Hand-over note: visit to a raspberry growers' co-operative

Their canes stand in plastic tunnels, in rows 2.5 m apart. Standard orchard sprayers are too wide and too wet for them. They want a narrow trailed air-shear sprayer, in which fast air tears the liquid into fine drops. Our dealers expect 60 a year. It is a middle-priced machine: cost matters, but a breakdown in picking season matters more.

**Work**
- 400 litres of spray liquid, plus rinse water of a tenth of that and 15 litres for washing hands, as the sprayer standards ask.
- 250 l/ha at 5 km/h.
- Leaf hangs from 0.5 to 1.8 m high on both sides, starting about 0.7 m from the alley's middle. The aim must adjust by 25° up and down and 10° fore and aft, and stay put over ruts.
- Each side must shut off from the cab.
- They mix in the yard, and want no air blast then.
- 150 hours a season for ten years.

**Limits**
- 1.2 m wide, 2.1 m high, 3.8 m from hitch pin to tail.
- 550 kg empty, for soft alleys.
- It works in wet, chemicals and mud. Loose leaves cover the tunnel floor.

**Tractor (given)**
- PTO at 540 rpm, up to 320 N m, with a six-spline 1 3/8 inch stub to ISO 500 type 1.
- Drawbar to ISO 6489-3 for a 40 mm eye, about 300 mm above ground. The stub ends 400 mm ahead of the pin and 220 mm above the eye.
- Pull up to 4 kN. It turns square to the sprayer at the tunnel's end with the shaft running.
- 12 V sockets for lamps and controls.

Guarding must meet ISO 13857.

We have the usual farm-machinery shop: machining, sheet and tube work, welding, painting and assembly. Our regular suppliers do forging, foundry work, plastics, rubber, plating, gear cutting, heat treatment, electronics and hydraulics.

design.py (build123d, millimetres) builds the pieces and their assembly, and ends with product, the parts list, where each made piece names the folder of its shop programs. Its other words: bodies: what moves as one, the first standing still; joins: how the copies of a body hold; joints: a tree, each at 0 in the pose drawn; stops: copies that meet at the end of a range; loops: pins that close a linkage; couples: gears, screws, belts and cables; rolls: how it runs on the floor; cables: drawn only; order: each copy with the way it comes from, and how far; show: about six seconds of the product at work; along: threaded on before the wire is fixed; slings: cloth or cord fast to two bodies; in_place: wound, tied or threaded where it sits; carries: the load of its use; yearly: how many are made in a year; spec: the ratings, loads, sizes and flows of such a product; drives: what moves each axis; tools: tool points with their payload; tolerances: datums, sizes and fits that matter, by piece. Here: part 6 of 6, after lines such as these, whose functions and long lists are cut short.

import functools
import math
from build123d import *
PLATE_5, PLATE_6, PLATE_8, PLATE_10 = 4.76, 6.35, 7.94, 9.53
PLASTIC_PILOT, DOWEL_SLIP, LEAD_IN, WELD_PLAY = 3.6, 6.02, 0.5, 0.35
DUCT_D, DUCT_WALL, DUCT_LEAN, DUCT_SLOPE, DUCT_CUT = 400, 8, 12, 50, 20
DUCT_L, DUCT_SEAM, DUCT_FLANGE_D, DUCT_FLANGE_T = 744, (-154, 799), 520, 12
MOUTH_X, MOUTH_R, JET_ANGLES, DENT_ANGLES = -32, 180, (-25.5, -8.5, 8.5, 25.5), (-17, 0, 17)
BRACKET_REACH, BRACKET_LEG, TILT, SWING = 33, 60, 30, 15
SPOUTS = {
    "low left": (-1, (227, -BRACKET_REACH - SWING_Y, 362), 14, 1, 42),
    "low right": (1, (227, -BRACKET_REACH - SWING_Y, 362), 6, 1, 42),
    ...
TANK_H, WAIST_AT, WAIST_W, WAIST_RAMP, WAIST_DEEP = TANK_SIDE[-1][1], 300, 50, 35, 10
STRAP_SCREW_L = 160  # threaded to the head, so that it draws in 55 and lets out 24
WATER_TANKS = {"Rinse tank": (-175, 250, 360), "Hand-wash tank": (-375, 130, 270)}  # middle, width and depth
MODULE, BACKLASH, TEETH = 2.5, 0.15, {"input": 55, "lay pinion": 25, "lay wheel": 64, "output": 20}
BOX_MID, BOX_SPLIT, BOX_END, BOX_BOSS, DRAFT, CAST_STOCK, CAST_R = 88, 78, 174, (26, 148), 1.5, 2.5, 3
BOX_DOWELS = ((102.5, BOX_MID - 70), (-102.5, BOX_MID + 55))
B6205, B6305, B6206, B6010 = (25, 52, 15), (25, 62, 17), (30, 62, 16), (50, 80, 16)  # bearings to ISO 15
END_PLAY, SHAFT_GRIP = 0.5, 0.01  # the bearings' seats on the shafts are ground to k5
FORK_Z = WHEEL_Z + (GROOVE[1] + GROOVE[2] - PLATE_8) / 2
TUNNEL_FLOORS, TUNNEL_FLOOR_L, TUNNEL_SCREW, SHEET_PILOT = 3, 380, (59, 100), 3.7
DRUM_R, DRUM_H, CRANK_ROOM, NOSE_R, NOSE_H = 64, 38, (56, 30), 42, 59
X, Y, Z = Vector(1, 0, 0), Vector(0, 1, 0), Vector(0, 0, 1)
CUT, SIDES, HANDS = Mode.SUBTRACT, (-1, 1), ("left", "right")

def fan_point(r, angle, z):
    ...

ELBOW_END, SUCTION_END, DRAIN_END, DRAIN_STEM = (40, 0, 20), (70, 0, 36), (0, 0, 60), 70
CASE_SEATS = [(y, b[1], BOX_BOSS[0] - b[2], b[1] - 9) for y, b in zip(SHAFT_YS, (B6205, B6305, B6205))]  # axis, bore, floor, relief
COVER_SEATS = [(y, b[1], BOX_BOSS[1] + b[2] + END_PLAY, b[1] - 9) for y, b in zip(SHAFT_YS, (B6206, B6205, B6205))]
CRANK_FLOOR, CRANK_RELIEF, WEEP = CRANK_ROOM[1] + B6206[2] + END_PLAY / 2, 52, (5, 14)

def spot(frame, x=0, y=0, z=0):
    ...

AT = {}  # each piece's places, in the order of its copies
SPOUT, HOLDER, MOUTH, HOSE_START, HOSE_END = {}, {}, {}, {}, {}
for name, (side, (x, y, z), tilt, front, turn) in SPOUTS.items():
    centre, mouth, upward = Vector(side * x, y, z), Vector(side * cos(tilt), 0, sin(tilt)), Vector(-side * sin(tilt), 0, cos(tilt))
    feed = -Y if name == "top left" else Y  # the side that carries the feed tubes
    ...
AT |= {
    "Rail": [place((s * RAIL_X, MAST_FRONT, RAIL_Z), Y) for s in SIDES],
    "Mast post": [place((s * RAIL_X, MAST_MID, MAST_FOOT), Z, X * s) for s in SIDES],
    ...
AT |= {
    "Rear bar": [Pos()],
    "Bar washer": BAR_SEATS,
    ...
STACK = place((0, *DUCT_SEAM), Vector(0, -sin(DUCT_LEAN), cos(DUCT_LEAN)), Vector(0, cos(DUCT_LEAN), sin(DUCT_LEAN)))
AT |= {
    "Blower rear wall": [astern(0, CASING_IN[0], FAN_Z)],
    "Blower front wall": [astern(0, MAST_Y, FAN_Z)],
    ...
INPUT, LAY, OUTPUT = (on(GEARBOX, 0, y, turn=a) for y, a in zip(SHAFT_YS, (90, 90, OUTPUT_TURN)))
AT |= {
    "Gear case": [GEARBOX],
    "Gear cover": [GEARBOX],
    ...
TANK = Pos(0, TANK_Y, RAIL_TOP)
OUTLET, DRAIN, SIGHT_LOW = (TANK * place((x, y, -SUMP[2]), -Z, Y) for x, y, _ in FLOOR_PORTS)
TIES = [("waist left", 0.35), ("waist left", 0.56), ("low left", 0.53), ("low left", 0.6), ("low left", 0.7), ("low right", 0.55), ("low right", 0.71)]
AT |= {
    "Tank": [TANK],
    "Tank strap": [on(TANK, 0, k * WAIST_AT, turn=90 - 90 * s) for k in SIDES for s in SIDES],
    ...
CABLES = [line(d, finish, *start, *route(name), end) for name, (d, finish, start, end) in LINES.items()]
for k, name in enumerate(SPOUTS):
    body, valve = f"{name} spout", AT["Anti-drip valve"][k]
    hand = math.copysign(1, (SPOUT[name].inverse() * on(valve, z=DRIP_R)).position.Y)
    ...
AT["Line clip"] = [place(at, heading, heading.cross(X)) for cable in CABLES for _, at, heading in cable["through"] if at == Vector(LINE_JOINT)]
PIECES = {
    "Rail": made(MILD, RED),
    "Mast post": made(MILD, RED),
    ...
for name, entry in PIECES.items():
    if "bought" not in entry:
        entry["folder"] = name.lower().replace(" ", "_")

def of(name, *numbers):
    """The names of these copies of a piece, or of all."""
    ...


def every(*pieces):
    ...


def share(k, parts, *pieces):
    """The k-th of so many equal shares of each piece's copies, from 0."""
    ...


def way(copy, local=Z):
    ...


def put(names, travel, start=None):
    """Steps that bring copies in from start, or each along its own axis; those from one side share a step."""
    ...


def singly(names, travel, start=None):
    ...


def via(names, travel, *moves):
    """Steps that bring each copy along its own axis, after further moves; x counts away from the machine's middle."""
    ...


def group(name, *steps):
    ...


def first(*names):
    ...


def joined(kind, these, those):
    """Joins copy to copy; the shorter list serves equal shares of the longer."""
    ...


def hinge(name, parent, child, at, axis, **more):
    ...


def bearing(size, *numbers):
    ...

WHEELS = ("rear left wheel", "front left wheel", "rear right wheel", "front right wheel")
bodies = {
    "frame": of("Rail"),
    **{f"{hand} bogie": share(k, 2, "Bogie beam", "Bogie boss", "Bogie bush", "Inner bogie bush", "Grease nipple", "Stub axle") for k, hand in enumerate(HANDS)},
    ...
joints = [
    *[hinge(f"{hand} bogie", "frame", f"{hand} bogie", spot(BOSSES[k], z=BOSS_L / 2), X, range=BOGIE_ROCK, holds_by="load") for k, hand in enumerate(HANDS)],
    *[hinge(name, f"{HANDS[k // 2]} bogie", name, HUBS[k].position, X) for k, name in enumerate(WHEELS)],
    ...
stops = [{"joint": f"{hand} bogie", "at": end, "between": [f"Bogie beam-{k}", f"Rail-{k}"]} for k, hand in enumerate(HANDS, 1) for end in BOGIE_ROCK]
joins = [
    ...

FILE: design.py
    *[[a, b, "weld"] for a in of("Crossmember", 1, 2, 3) + every("Bulkhead", "Pump deck") for b in of("Rail")],
    *[[a, b, "weld"] for a in ("Crossmember-4", "Mast tie-1") for b in of("Mast post")],
    *joined("weld", of("Cross axle"), of("Axle hanger")), *joined("weld", of("Crush sleeve"), of("Rail", 1, 2, 1, 2) + of("Mast post", 1, 1, 2, 2) + of("Mast tie", 1, 1)),
    *joined("weld", of("Drawbar"), every("Bulkhead", "Towing eye", "Jockey arm", "Plug holder")), *joined("weld", of("Jockey arm"), of("Jockey plate")),
    *joined("weld", of("Hitch plate"), every("Drawbar", "Towing eye")), *joined("weld", of("Tank bearer"), of("Rail") * 2),
    *joined("weld", every("Tank stop", "Water stand"), of("Rail", 1, 2, 2, 1)), *joined("weld", of("Water stand"), of("Water rail")),
    *joined("weld", of("Tank cheek"), of("Tank bearer")), *joined("weld", of("Tank cheek"), of("Rail") * 2),
    *joined("weld", of("Tension lug"), of("Pump deck")), *joined("weld", every("Thrust pad", "Slot cover"), of("Pump sledge")), *joined("weld", of("Crank sleeve"), of("Slot cover")),
    *joined("weld", of("Shaft guard"), of("Crossmember", 1, 2, 3) * 2), *joined("weld", of("Guard post"), of("Belt guard back")),
    *joined("weld", of("Stay pad"), of("Rail")), *joined("weld", of("Post cap"), of("Mast post")), *joined("weld", of("Manifold pad"), of("Mast post")),
    *joined("weld", of("Cable guide"), [copy for k in (1, 2) for copy in of("Crossmember", 3, 2, 1) + of("Mast post", k) + of("Rear arm", k)] + of("Lead mast", 1, 1)),
    *joined("weld", of("Lead mast"), of("Jockey plate")),
    *joined("weld", of("Control stand"), every("Pump deck", "Control panel")), *joined("weld", of("Guard post"), of("Bulkhead", 2)),
    *joined("weld", of("Holder bracket"), ["Rear bar-1", "Blower rear wall-1", "Mast tie-1", "Crossmember-4"]),
    *joined("weld", of("Bogie beam"), of("Bogie boss")), *joined("weld", of("Bogie beam"), of("Stub axle")),
    *[[a, b, "weld"] for a in every("Blower wrapper", "Scroll top", "Throat wall", "Blower tongue") for b in every("Blower rear wall", "Blower front wall")],
    *joined("weld", of("Blower wrapper"), every("Throat wall", "Scroll top")), *joined("weld", of("Scroll top"), of("Blower tongue")),
    *joined("weld", of("Weld nut"), of("Blower rear wall") * 6 + of("Blower front wall") * 4 + of("Pump deck") * 2),
    *joined("weld", of("Duct stay"), every("Duct strap", "Stay foot")), *joined("weld", of("Belt guard face"), every("Belt guard side", "PTO shield")),
    *joined("weld", of("Clamp band"), of("Clamp block")),
    # TIG welds in aluminium and in stainless steel
    *joined("weld", of("Strap lug"), of("Tank strap")),
    *joined("weld", of("Impeller blade"), of("Impeller disc")), *joined("weld", of("Impeller blade"), of("Impeller shroud")),
    # Hot-plate and socket welds in plastic
    *joined("weld", every("Duct flange", "Duct foot", "Duct knee"), every("Duct foot", "Duct knee", "Duct stack")), *joined("weld", of("Cleanout socket"), of("Duct foot")),
    *joined("weld", of("Spout half")[::2], of("Spout half")[1::2]),
    *joined("weld", of("Tank"), every("Suction outlet", "Drain valve", "Drain handle", "Agitator", "Tank elbow", "Return pipe")),
    # Pressed in; the outer rings in the gearbox and in the crankcase slide, and are shut in
    *joined("press", of("Jet"), [copy for copy in of("Spout half")[::2] for _ in JET_ANGLES]),
    *joined("press", of("Distributor insert"), of("Air distributor")), *joined("press", of("Rail plug"), of("Rail")),
    *joined("press", of("Post plug"), every("Control stand", "Tank stop", "Water stand")), *joined("press", of("Mast plug"), of("Lead mast")),
    *joined("press", every("Bogie bush", "Inner bogie bush"), of("Bogie boss") * 2), *joined("press", of("Tilt stop pin"), of("Clamp block")), *joined("press", of("Swing stop pin"), of("Holder bracket")),
    *joined("press", of("Cover dowel"), of("Gear case")), *joined("press", of("Dowel"), of("Pump case half")), *joined("press", of("Lay wheel"), of("Layshaft")),
    *joined("press", of("Bearing 6205 inner ring"), every("Gearbox input shaft", "Output shaft", "Layshaft", "Output shaft")),
    *joined("press", of("Bearing 6305 inner ring"), of("Layshaft")),
    *joined("press", of("Bearing 6206 inner ring"), of("Gearbox input shaft")), *joined("press", of("Bearing 6206-2RS inner ring"), of("Pump crankshaft")),
    *joined("press", of("Bearing 6010 inner ring"), of("Pump crankshaft")), *joined("press", of("Bearing 6010 outer ring"), of("Pump rod")),
    *joined("press", every("Output seal", "Rod seal", "Shaft seal", "Crankcase cap"), ["Gear case-1", "Gear cover-1", "Gear cover-1", *of("Pump case half")]),
    *joined("press", of("Key 10x36"), of("PTO shaft")), *joined("press", of("Feather key"), of("Gearbox input shaft")), *joined("press", of("Key 8x25"), of("Layshaft")),
    *joined("press", every("Key 8x56", "Key 8x36", "Key 6x36"), ["Gearbox input shaft-1", "Line shaft-1", "Line shaft-1", "PTO shaft-1", "Pump crankshaft-1", "Output shaft-1"]),
    # Clamped and seated
    *joined("clamp", every("Bearing insert", "Drive pulley"), of("PTO shaft")), *joined("clamp", of("Pump pulley"), of("Pump crankshaft")),
    *joined("clamp", of("Coupling"), of("Line shaft")), *joined("clamp", of("Coupling"), every("Gearbox input shaft", "PTO shaft")),
    *joined("clamp", of("Anti-drip valve"), of("Spout half")[::2]), *joined("clamp", of("Clamp band"), of("Spout half")[::2]),
    *joined("snap", of("Clutch yoke"), of("PTO shaft")), *joined("snap", of("Grommet"), of("Cable guide")),
    *joined("snap", of("Crank circlip"), of("Pump crankshaft")), *joined("snap", of("Rod circlip"), of("Pump rod")),
    *joined("rests", of("Basket strainer"), of("Lid ring")), *joined("rests", every("Lamp plug", "Cab plug"), of("Plug holder")),
    *joined("tie", of("Hose tie"), [f"Air hose {tie[0]}-1" for tie in TIES]),
]

slings = [[f"Diaphragm-{k}", "frame", f"{hand} pump rod"] for k, hand in enumerate(HANDS, 1)]
spout_steps, hose_steps = [], []
for k, (name, (side, centre, tilt, front, turn)) in enumerate(SPOUTS.items()):
    mine = lambda *pieces: share(k, len(SPOUTS), *pieces)
    (knuckle,), (block,), (bracket,), halves, clips = (mine(piece) for piece in ("Holder knuckle", "Clamp block", "Holder bracket", "Spout half", "Hose clip"))
    hose, elbow, back = f"Air hose {name}-1", of("Air elbow", k + 1) if turn else [], -MOUTH[name]
    bodies[f"{name} holder"] = mine("Holder knuckle", "Swing bolt", "Swing nut")
    bodies[f"{name} spout"] = mine("Spout half", "Shear clip", "Jet", "Jet ring", "Clip screw", "Anti-drip valve", "Metering disc", "Anti-drip cap", "Clamp band", "Band bolt", "Band nut",
                                   "Clamp block", "Tilt stop pin", "Tilt washer", "Tilt bolt") + elbow + clips[1:]
    joints += [hinge(f"{name} swing", "frame", f"{name} holder", AT["Holder bracket"][k].position, Z * side, range=[-SWING, SWING], holds_by=[knuckle, bracket]),
               hinge(f"{name} tilt", f"{name} holder", f"{name} spout", AT["Clamp block"][k].position, -Y * side, range=[-TILT - tilt, TILT - tilt], holds_by=[knuckle, block])]
    stops += [{"joint": joint["name"], "at": end, "between": [knuckle, *mine(stop)]} for joint, stop in zip(joints[-2:], ("Swing stop pin", "Tilt stop pin")) for end in joint["range"]]
    joins += [[hose, "Air distributor-1", "crimp"], [hose, (elbow or halves)[0], "crimp"], *joined("clamp", clips, [hose, (elbow or halves)[0]]), *[[e, half, "weld"] for e in elbow for half in halves]]
    slings.append([hose, "frame", f"{name} spout"])
    spout_steps += [
        *group(f"{name} clamp", first(*mine("Clamp band")), put([block], 20), put(mine("Tilt stop pin"), 20)),
        *group(f"{name} spout", first(halves[0]), put(halves[1:], 30), [step for c in mine("Shear clip") for step in put([c], 70, way(c, X))],
               put(mine("Jet"), 45), [step for c in mine("Jet ring") for step in put([c], 22, way(c, -X))], put(mine("Clip screw"), 12), put(mine("Anti-drip valve"), 100, back),
               put(mine("Metering disc"), 8), put(mine("Anti-drip cap"), 12), put([f"@{name} clamp"], 75, back), put(mine("Band bolt"), 30), put(mine("Band nut"), 15), put(elbow, 45, back),
               put([knuckle], 20, Y * front), put(mine("Tilt washer"), 15), put(mine("Tilt bolt"), 30)),
        *put([f"@{name} spout"], 12, Z), *put(mine("Swing bolt"), 28), *put(mine("Swing nut"), 17),
    ]
    hose_steps += [{"put": [hose], "in_place": "threaded"}, {"put": clips, "in_place": "opened"}]  # the hose is bent and pushed onto both tails

frame_steps = [
    *first("Rail-1"), *put(of("Crossmember", 1, 2, 3) + of("Bulkhead"), 60, X), *put(of("Rail", 2), 60, X), *put(of("Mast post"), 60, -Y),
    *put(["Mast tie-1", "Crossmember-4"], 70, -Y), *put(of("Rear arm"), 60, -Y), *put(of("Bar foot"), 30, -Y), *put(of("Gusset"), 60, -Z),
    *singly(of("Shaft guard"), 130, -Z), *put(of("Cable guide")[:-2], 50, -Z), *put(every("Post cap", "Manifold pad"), 20),
    *put(of("Axle hanger"), 60, -Z), *put(of("Cross axle"), 600, X), *put(of("Drawbar"), 300, Y), *put(of("Hitch plate"), 20), *put(of("Towing eye"), 20, Z),
    *put(of("Jockey arm"), 30, X), *put(of("Jockey plate"), 30, X), *put(every("Plug holder", "Lead mast"), 30, X), *put(of("Cable guide")[-2:], 20, Z),
    *put(of("Guard post"), 30, Y), *put(of("Belt guard back"), 80, Y),
    *put(every("Tank bearer", "Stay pad"), 30, Z), *put(of("Tank cheek", 1, 3), 30, -X), *put(of("Tank cheek", 2, 4), 30, X),
    *put(every("Tank stop", "Water stand"), 110, Z), *put(of("Water rail"), 20, Y),
    *group("deck", first("Pump deck-1"), put(of("Weld nut", 11, 12), 15), put(of("Tension lug"), 15, Z)), *put(["@deck"], 30, Z), *put(of("Control stand"), 30, Z), *put(of("Control panel"), 30, Y), *put(of("Crush sleeve"), 60),
    *put(of("Holder bracket", 5, 6, 8), 70, Y), *put(of("Holder bracket", 7), 70, -Y), *put(of("Swing stop pin", 5, 6, 7, 8), 15), *put(every("Post plug", "Rail plug", "Mast plug", "Grommet"), 25),
]
bogie_steps = [step for k, hand in enumerate(HANDS) for step in [
    *group(f"{hand} bogie", first(f"Bogie beam-{k + 1}"), put(share(k, 2, "Bogie boss"), 80, -X * SIDES[k]),
           *[put([f"Stub axle-{n}", f"Wheel hub-{n}"], 80) for n in (2 * k + 1, 2 * k + 2)], put(share(k, 2, "Bogie bush", "Inner bogie bush", "Grease nipple"), 45)),
    *put(share(k, 2, "Thrust ring"), 150), *put([f"@{hand} bogie"], 150, X * SIDES[k]), *put(share(k, 2, "Axle washer"), 20), *put(share(k, 2, "Axle bolt, thread lock"), 40)]]
# Each bearing is pressed onto its shaft by the inner ring; the three shafts are meshed, and slide into the case together.
# Two long dowels lead the cover onto its bearings, on a film of liquid gasket that isn't drawn
train_steps = group(
    "gear train", first("Layshaft-1"), put(of("Key 8x25"), 15), put(of("Lay wheel"), 60, -Y), put(bearing(6305), 25, -Y), put(bearing(6205, 3), 25, Y),
    group("output shaft", first("Output shaft-1"), put(bearing(6205, 2), 95, -Y), put(bearing(6205, 4), 25, Y)), put(["@output shaft"], 40, Z),
    group("selector", first("Selector rod-1"), put(of("Selector fork"), 20, -Y), put(of("Fork nut"), 20)),
    group("input shaft", first("Gearbox input shaft-1"), put(bearing(6205, 1), 25, -Y), put(of("Feather key"), 15), put(of("Input wheel"), 200, Y),
          put(bearing(6206), 115, Y), put(["@selector"], 90, way("Selector fork-1", X))), put(["@input shaft"], 90, -Z))
gearbox_steps = group(
    "gearbox", first("Gear case-1"), put(of("Cover dowel"), 20), train_steps, put(["@gear train"], 180, Y),
    put(of("Gear cover"), 190, Y), put(of("Gearbox screw"), 30), put(of("Output seal"), 75, -Y), put(["Shaft seal-1", "Rod seal-1"], 95, Y),
    put(every("Ball plunger", "Selector knob", "Oil plug", "Sight glass", "Breather plug"), 25), put(["Key 8x56-1", "Key 6x36-1"], 15))
line_steps = [
    *[{"put": [f"Bearing housing-{k}", f"Bearing insert-{k}"], "path": [way(f"Bearing housing-{k}") * 20, [115, 0, 0], [0, 0, -300]]} for k in (1, 2)],
    *via(of("Housing bolt"), 50, (70, 0, 0), (0, 0, -300)),
    *group("PTO shaft", first("PTO shaft-1"), put(["Key 8x56-4", "Key 10x36-1"], 15)), *put(["@PTO shaft"], 410, Y), {"put": ["Coupling-2"], "path": [[0, -70, 0], [0, 0, -200]]},
    *group("line shaft", first("Line shaft-1"), put(of("Key 8x56", 2, 3), 15)), *put(["@line shaft"], 1050, -Y), *put(of("Coupling", 1), 160, -Y),
]
blower_steps = [
    *group("front wall", first("Blower front wall-1"), put(of("Weld nut", 7, 8, 9, 10), 15)),
    *group("blower", first("Blower rear wall-1"), put(of("Weld nut", 1, 2, 3, 4, 5, 6), 15), put(of("Holder bracket", 3, 4), 20, -Y),
           *[put(of(sheet), 30, Y) for sheet in ("Blower wrapper", "Scroll top", "Throat wall", "Blower tongue")], put(["@front wall"], 30, Y), put(of("Swing stop pin", 3, 4), 15),
           gearbox_steps, put(["@gearbox"], 80, Y), put(of("Gearbox bolt, thread lock"), 220)),
    {"put": ["@blower"], "path": [[0, -195, 0], [0, 0, 200], [0, -300, 0]]}, *put(of("Casing bolt"), 75),
    {"put": of("Gearbox stay"), "path": [[0, 10, 0], [0, 0, 250]]},
    *[step for name in ("Gearbox stay washer", "Gearbox stay bolt, thread lock") for step in (*put(of(name, 1, 2), 30), *via(of(name, 3, 4, 5, 6), 60, (150, 0, 0)))],
    *group("impeller", first("Impeller disc-1"), put(of("Impeller blade"), 30, -Y), put(of("Impeller shroud"), 30, -Y), put(of("Impeller hub"), 50, Y), put(of("Hub screw, thread lock"), 20)),
    # The impeller is balanced with its hub before it goes on; the weights aren't drawn
    *put(["@impeller"], 200, -Y), *put(of("Hub washer"), 20), *put(of("Impeller bolt, thread lock"), 35),
]
pump_steps = group(
    "pump", first("Pump crankshaft-1"),
    *[part for k, side in enumerate((Y, -Y)) for part in (
        group(f"{HANDS[k]} rod", first(f"Pump rod-{k + 1}"), put(bearing(6010, k + 1), 30, side), put(of("Rod circlip", k + 1), 15, side)), put([f"@{HANDS[k]} rod"], 160, side),
        put(of("Crank circlip", k + 1), 140, side), put(bearing("6206-2RS", k + 1), 130, side))],
    *[part for k, side in enumerate((Y, -Y)) for part in (
        group(f"{HANDS[k]} case half", first(f"Pump case half-{k + 1}"), put(of("Dowel", k + 1), 20, -side)), put([f"@{HANDS[k]} case half"], 165, side))],
    put(of("Crankcase screw"), 55), put(of("Shaft seal", 2), 110, Y), put(of("Crankcase cap"), 15), put(of("Pump piston"), 25), put(of("Diaphragm"), 20),
    put(of("Diaphragm disc"), 15), put(of("Bolt seal"), 10), put(of("Diaphragm bolt, thread lock"), 50), put(of("Pump head"), 30), put(of("Head bolt"), 35),
    *[put(share(k, 2, "Pump valve"), 25, way(f"Pump head-{k + 1}")) for k in (0, 1)], put(of("Valve O-ring"), 10), put(of("Valve cover"), 20), put(of("Valve cover screw"), 65),
    put(of("Hose tail"), 20), put(of("Key 8x36"), 15),
    group("sledge", first("Pump sledge-1"), put(of("Thrust pad"), 15, Z), put(of("Slot cover"), 15), put(of("Crank sleeve"), 15)),
    [{"put": ["@sledge"], "path": [[0, 0, -1], [0, 100, 0], [0, 0, -150]]}], put(of("Sledge screw, thread lock"), 30))
drive_steps = [
    *put(of("Drive pulley"), 140, Y), *pump_steps, {"put": ["@pump"], "path": [[0, 0, 1], [0, -60, 0], [-400, 0, 0]]}, *put(of("Pump pulley"), 50, Y),
    *put(of("Pump washer"), 10), *put(of("Pump bolt"), 35), *via(of("Suction air vessel", 1), 18, (0, 0, 750)), *via(of("Suction air vessel", 2), 50, (0, 0, 750)),
    *group("tension screw", first("Tension screw-1"), put(of("Tension nut"), 75, -X)), *put(["@tension screw"], 70, X),
    {"put": of("V-belt"), "in_place": "wound"},  # laid over the pulleys while the sledge stands at the slack end of its slots
    *group("belt guard", first("Belt guard face-1"), singly(of("Belt guard side"), 30, -Y), put(of("PTO shield"), 30, Y)),
    {"put": ["@belt guard"], "path": [[0, 80, 0], [0, 0, 60], [0, 85, 0], [0, 0, 300]]}, *put(of("Guard screw, thread lock"), 25),
    *put(of("Bay guard"), 170, -Z), *put(of("Bay screw"), 20),
    *via(of("Tunnel floor", 1), 1.5, (0, TUNNEL_FLOOR_L, 0), (0, 0, -200)), *put(of("Tunnel floor", 2), 200), *via(of("Tunnel floor", 3), 4, (0, -100, 0), (0, 0, -200)),
    *put(of("Floor screw"), 200),
]
tank_steps = [
    *group("tank", first("Tank-1"), put(every("Suction outlet", "Drain handle", "Tank elbow"), 30), put(every("Agitator", "Drain valve"), 125), put(of("Return pipe"), 700),
           put(every("Lid ring"), 25), put(of("Lid screw"), 25), put(of("Basket strainer"), 250), put(of("Tank lid"), 40)),
    *put(["@tank"], 1050, Z),
    *[step for k, copy in enumerate(of("Tank strap"), 1) for step in [
        *group(f"strap {k}", first(copy), put(of("Strap lug", k), 15, Z)), {"put": [f"@strap {k}"], "path": [Z * 12, way(copy, X) * 12, Z * 900]}]],
    *put(of("Tank washer"), 15), *put(of("Tank bolt"), 75), *put(of("Tank nut"), 25), *put(of("Strap screw"), STRAP_SCREW_L + 10), *put(of("Lug nut"), 20),
    *put(every(*WATER_TANKS), 15), *put(of("Water screw"), 20),
]
duct_steps = [
    *group("distributor", first("Air distributor-1"), put(of("Distributor insert"), 15)),
    *put(["@distributor"], 45, Z), *put(of("Distributor screw"), 22),  # a bead of mastic closes the play round the spigot
    *put(of("Inlet ring"), 80, -Y), *put(of("Inlet guard"), 20, -Y),
    *group("duct stay", first("Duct strap-1"), put(of("Duct stay"), 30), put(of("Stay foot"), 20, Y)),
    *group("duct", first("Duct flange-1"), put(of("Duct foot"), 30), put(of("Duct knee"), 30), put(of("Duct stack"), 30), put(of("Cleanout socket"), 40),
           put(["@duct stay"], 560, way("Duct stack-1")), put(of("Strap backing"), 620), put(of("Strap bolt"), 30)),
    *put(["@duct"], 450, -Y), *via(of("Flange washer"), 10, (300, 0, 0)), *via(of("Flange bolt, thread lock"), 32, (300, 0, 0)),
    *via(of("Stay bolt"), 80, (0, 0, -120)), *put(of("Stay nut"), 25), *put(of("Cleanout cap"), 25),
]
bar_steps = [
    *group("rear bar", first("Rear bar-1"), put(of("Holder bracket", 1, 2), 20, -Y), put(of("Swing stop pin", 1, 2), 15),
           *[put([f"Rear lamp-{k}", f"Indicator lens-{k}"], 60) for k in (1, 2)], put(of("Lamp nut"), 20), put(of("Reflector"), 20), put(of("Reflector screw"), 22), put(of("Reflector nut"), 15)),
    *put(["@rear bar"], 60, -Y), *put(of("Bar washer"), 15), *put(of("Bar bolt, thread lock"), 25),
]
control_steps = [
    *put(every("Control block", "Main valve lever", "Regulator knob"), 40, Y), *put(of("Pressure gauge"), 20), *put(every("Suction filter", "Rinse lever"), 40), *put(every("Pulsation damper", "Junction box"), 40),
    *put(of("Panel screw", 1, 2, 3, 4), 110), *put(of("Panel screw", 5, 6, 7, 8), 25),
    *put(of("Junction board"), 60), *put(of("Board screw"), 55), *put(of("Cable gland"), 15), *put(of("Junction lid"), 15), *put(of("Box screw"), 15),
    *put(of("Line manifold"), 30), *put(of("Manifold screw"), 45), *put(every("Lamp plug", "Cab plug"), 40),
]
wheel_steps = [
    *[step for k in range(1, 5) for step in put([f"Rim-{k}", f"Tyre-{k}"], 200)], *put(of("Wheel bolt"), 25),
    *put(every("Jockey tube", "Jockey leg", "Jockey wheel"), 40, X), *put(of("Jockey bolt"), 25),
    {"put": every("Clutch yoke", "Cardan shaft", "Cardan guard"), "path": [[0, 66, 0], [0, 0, 40], [0, 160, 0], [0, 0, 250]]},
    *put(of("Shield flap"), 400, Z), *put(of("Flap screw"), 15),
]

K5, H7 = [-0.008, 0.001], [-0.015, 0.015]  # these fits, counted from the sizes as drawn


def held(*features):
    return {"general": "ISO 2768-mK", "features": list(features)}


def seat_sizes(seats, mouth, size):
    """Each bearing's bore and its floor."""
    return [feature for y, d, floor, _ in seats for feature in (
        {"at": [0, y, (mouth + floor) / 2], "size": size, "position": 0.03}, {"at": [d / 2 - 2, y, floor], "place": 0.05})]


def dowel_sizes(side, d):
    return [{"at": [x, y, BOX_SPLIT + side * 4], "d": d, "size": "H7", "position": 0.03} for x, y in BOX_DOWELS]


def journal_sizes(shoulders):
    """Both bearing seats of a shaft and their shoulders, each as (diameter, shoulder)."""
    return held(*[feature for (d, z), s in zip(shoulders, SIDES) for feature in (
        {"at": [-(d + SHAFT_GRIP) / 2, 0, z + s * 6], "size": K5}, {"at": [-d / 2 - 1.5, 0, z], "place": 0.05})])


tolerances = {
    "Gear case": held(*dowel_sizes(-1, 6), *seat_sizes(CASE_SEATS, BOX_BOSS[0], H7)),
    "Gear cover": held(*dowel_sizes(1, DOWEL_SLIP), *seat_sizes(COVER_SEATS, BOX_BOSS[1], H7)),
    "Pump case half": held(*seat_sizes([(0, B6206[1], CRANK_FLOOR, CRANK_RELIEF)], CRANK_ROOM[1], H7)),
    "Gearbox input shaft": journal_sizes(zip((B6205[0], B6206[0]), BOX_BOSS)),
    **{name: journal_sizes((B6205[0], z) for z in BOX_BOSS) for name in ("Layshaft", "Output shaft")},
    "Pump crankshaft": journal_sizes((B6206[0], s * CRANK_ROOM[1]) for s in SIDES),
}

LEVEL = {f"{name} tilt": 0 for name in SPOUTS}
product = {
    "name": "Trailed air-shear orchard sprayer",
    "yearly": 60,
    "pieces": PIECES,
    "bodies": bodies,
    "joins": joins,
    "joints": joints,
    "stops": stops,
    "loops": [{"between": ["selector", "input wheel"], "at": spot(INPUT, z=FORK_Z + PLATE_8 / 2), "axis": Y},
              *[{"type": "slot", "between": ["frame", f"{hand} pump rod"], "at": AT["Pump piston"][k].position, "axis": Y, "along": way(f"Pump head-{k + 1}")} for k, hand in enumerate(HANDS)]],
    # In neutral the input wheel is out of mesh and the fan stands; the first couple holds in drive only
    "couples": [{"follows": "layshaft", "drive": "PTO", "ratio": -TEETH["input"] / TEETH["lay pinion"], "between": ["Layshaft-1", "Input wheel-1"]},
                {"follows": "impeller", "drive": "layshaft", "ratio": -TEETH["lay wheel"] / TEETH["output"], "between": ["Output shaft-1", "Lay wheel-1"]},
                {"follows": "pump crank", "drive": "PTO", "between": ["Pump pulley-1", "Drive pulley-1"], "belt": "V-belt-1"}],
    "rolls": {"along": Y, "wheels": [*[[name, f"Tyre-{k}"] for k, name in enumerate(WHEELS, 1)], ["jockey wheel", "Jockey wheel-1"]]},
    "drives": [],  # the tractor tows it and turns its shaft
    "slings": slings,
    # Lamps: 12 V from the tractor's seven-pole socket, 8 A at most and fused there; lamp lead to J4 of the junction board, J5 and J6 by a four-core cable to each lamp.
    # Sections: 12 V, 3.2 A from the switch box in the cab; cab lead to J1 and a 5 A fuse; Q1 and Q2 switch the two 18 W solenoid valves on J2 and J3.
    # Liquid: sump or rinse tank, change-over valve, filter, air vessels, both pump heads, damper, control block; from there agitator, return and two manifolds;
    # a line to each spout, through its metering disc, and a tube to each jet. The drain's plug and handle stand still here
    # The tractor's PTO lever stops the drive, and the fan runs down on the cardan shaft's freewheel; there is no motor on board.
    "cables": CABLES,
    "order": [*frame_steps, *bogie_steps, *line_steps, *blower_steps, *drive_steps, *control_steps, *tank_steps, *duct_steps, *bar_steps, *spout_steps, *hose_steps,
              {"put": of("Hose tie"), "in_place": "tied"}, *put(of("Line clip"), 500, -X), *wheel_steps],
    "show": [{"move": {**{f"{name} tilt": (-22 if "top" in name else 16) for name in SPOUTS}, "main valve": 90, "regulator": 180}, "seconds": 1.5},
             {"move": {**{f"{name} swing": -10 for name in SPOUTS}, **LEVEL}, "seconds": 1.2},
             {"move": {"roll": 700, "PTO": 720}, "seconds": 3.5, "steady": True}],
    "tools": [{"on": "Tank-1", "at": spot(TANK, z=TANK_H / 2), "payload_kg": 400}],
    "carries": [{"on": ["Tank-1"], "newtons": 4000}],
    "tolerances": tolerances,
    "spec": {
        "grams": 430000,
        "size": [3900, 1090, 1880], "volts": 12, "use": "farm trailer, outdoor, wet", "rpm": 3800,
        "loads": [{"joint": "PTO", "newton_metres": 320}, {"on": "Towing eye-1", "newtons": 4000, "way": Y},
                  {"in": "Tank-1", "bar": 0.1}],  # the tank breathes through its lid, and bears only the liquid's head
        "flows": [{"of": "air", "bar": 0.04, "in": spot(STACK, z=DUCT_L - DUCT_D / 2), "out": spot(SPOUT["low left"], *fan_point(MOUTH_R - 25, JET_ANGLES[1], 0)), "bore": 15},
                  {"of": "water", "bar": 0.1, "in": spot(TANK, z=TANK_H / 2), "out": spot(OUTLET, SUCTION_END[0] - 15, *SUCTION_END[1:]), "bore": 25}],
    },
}
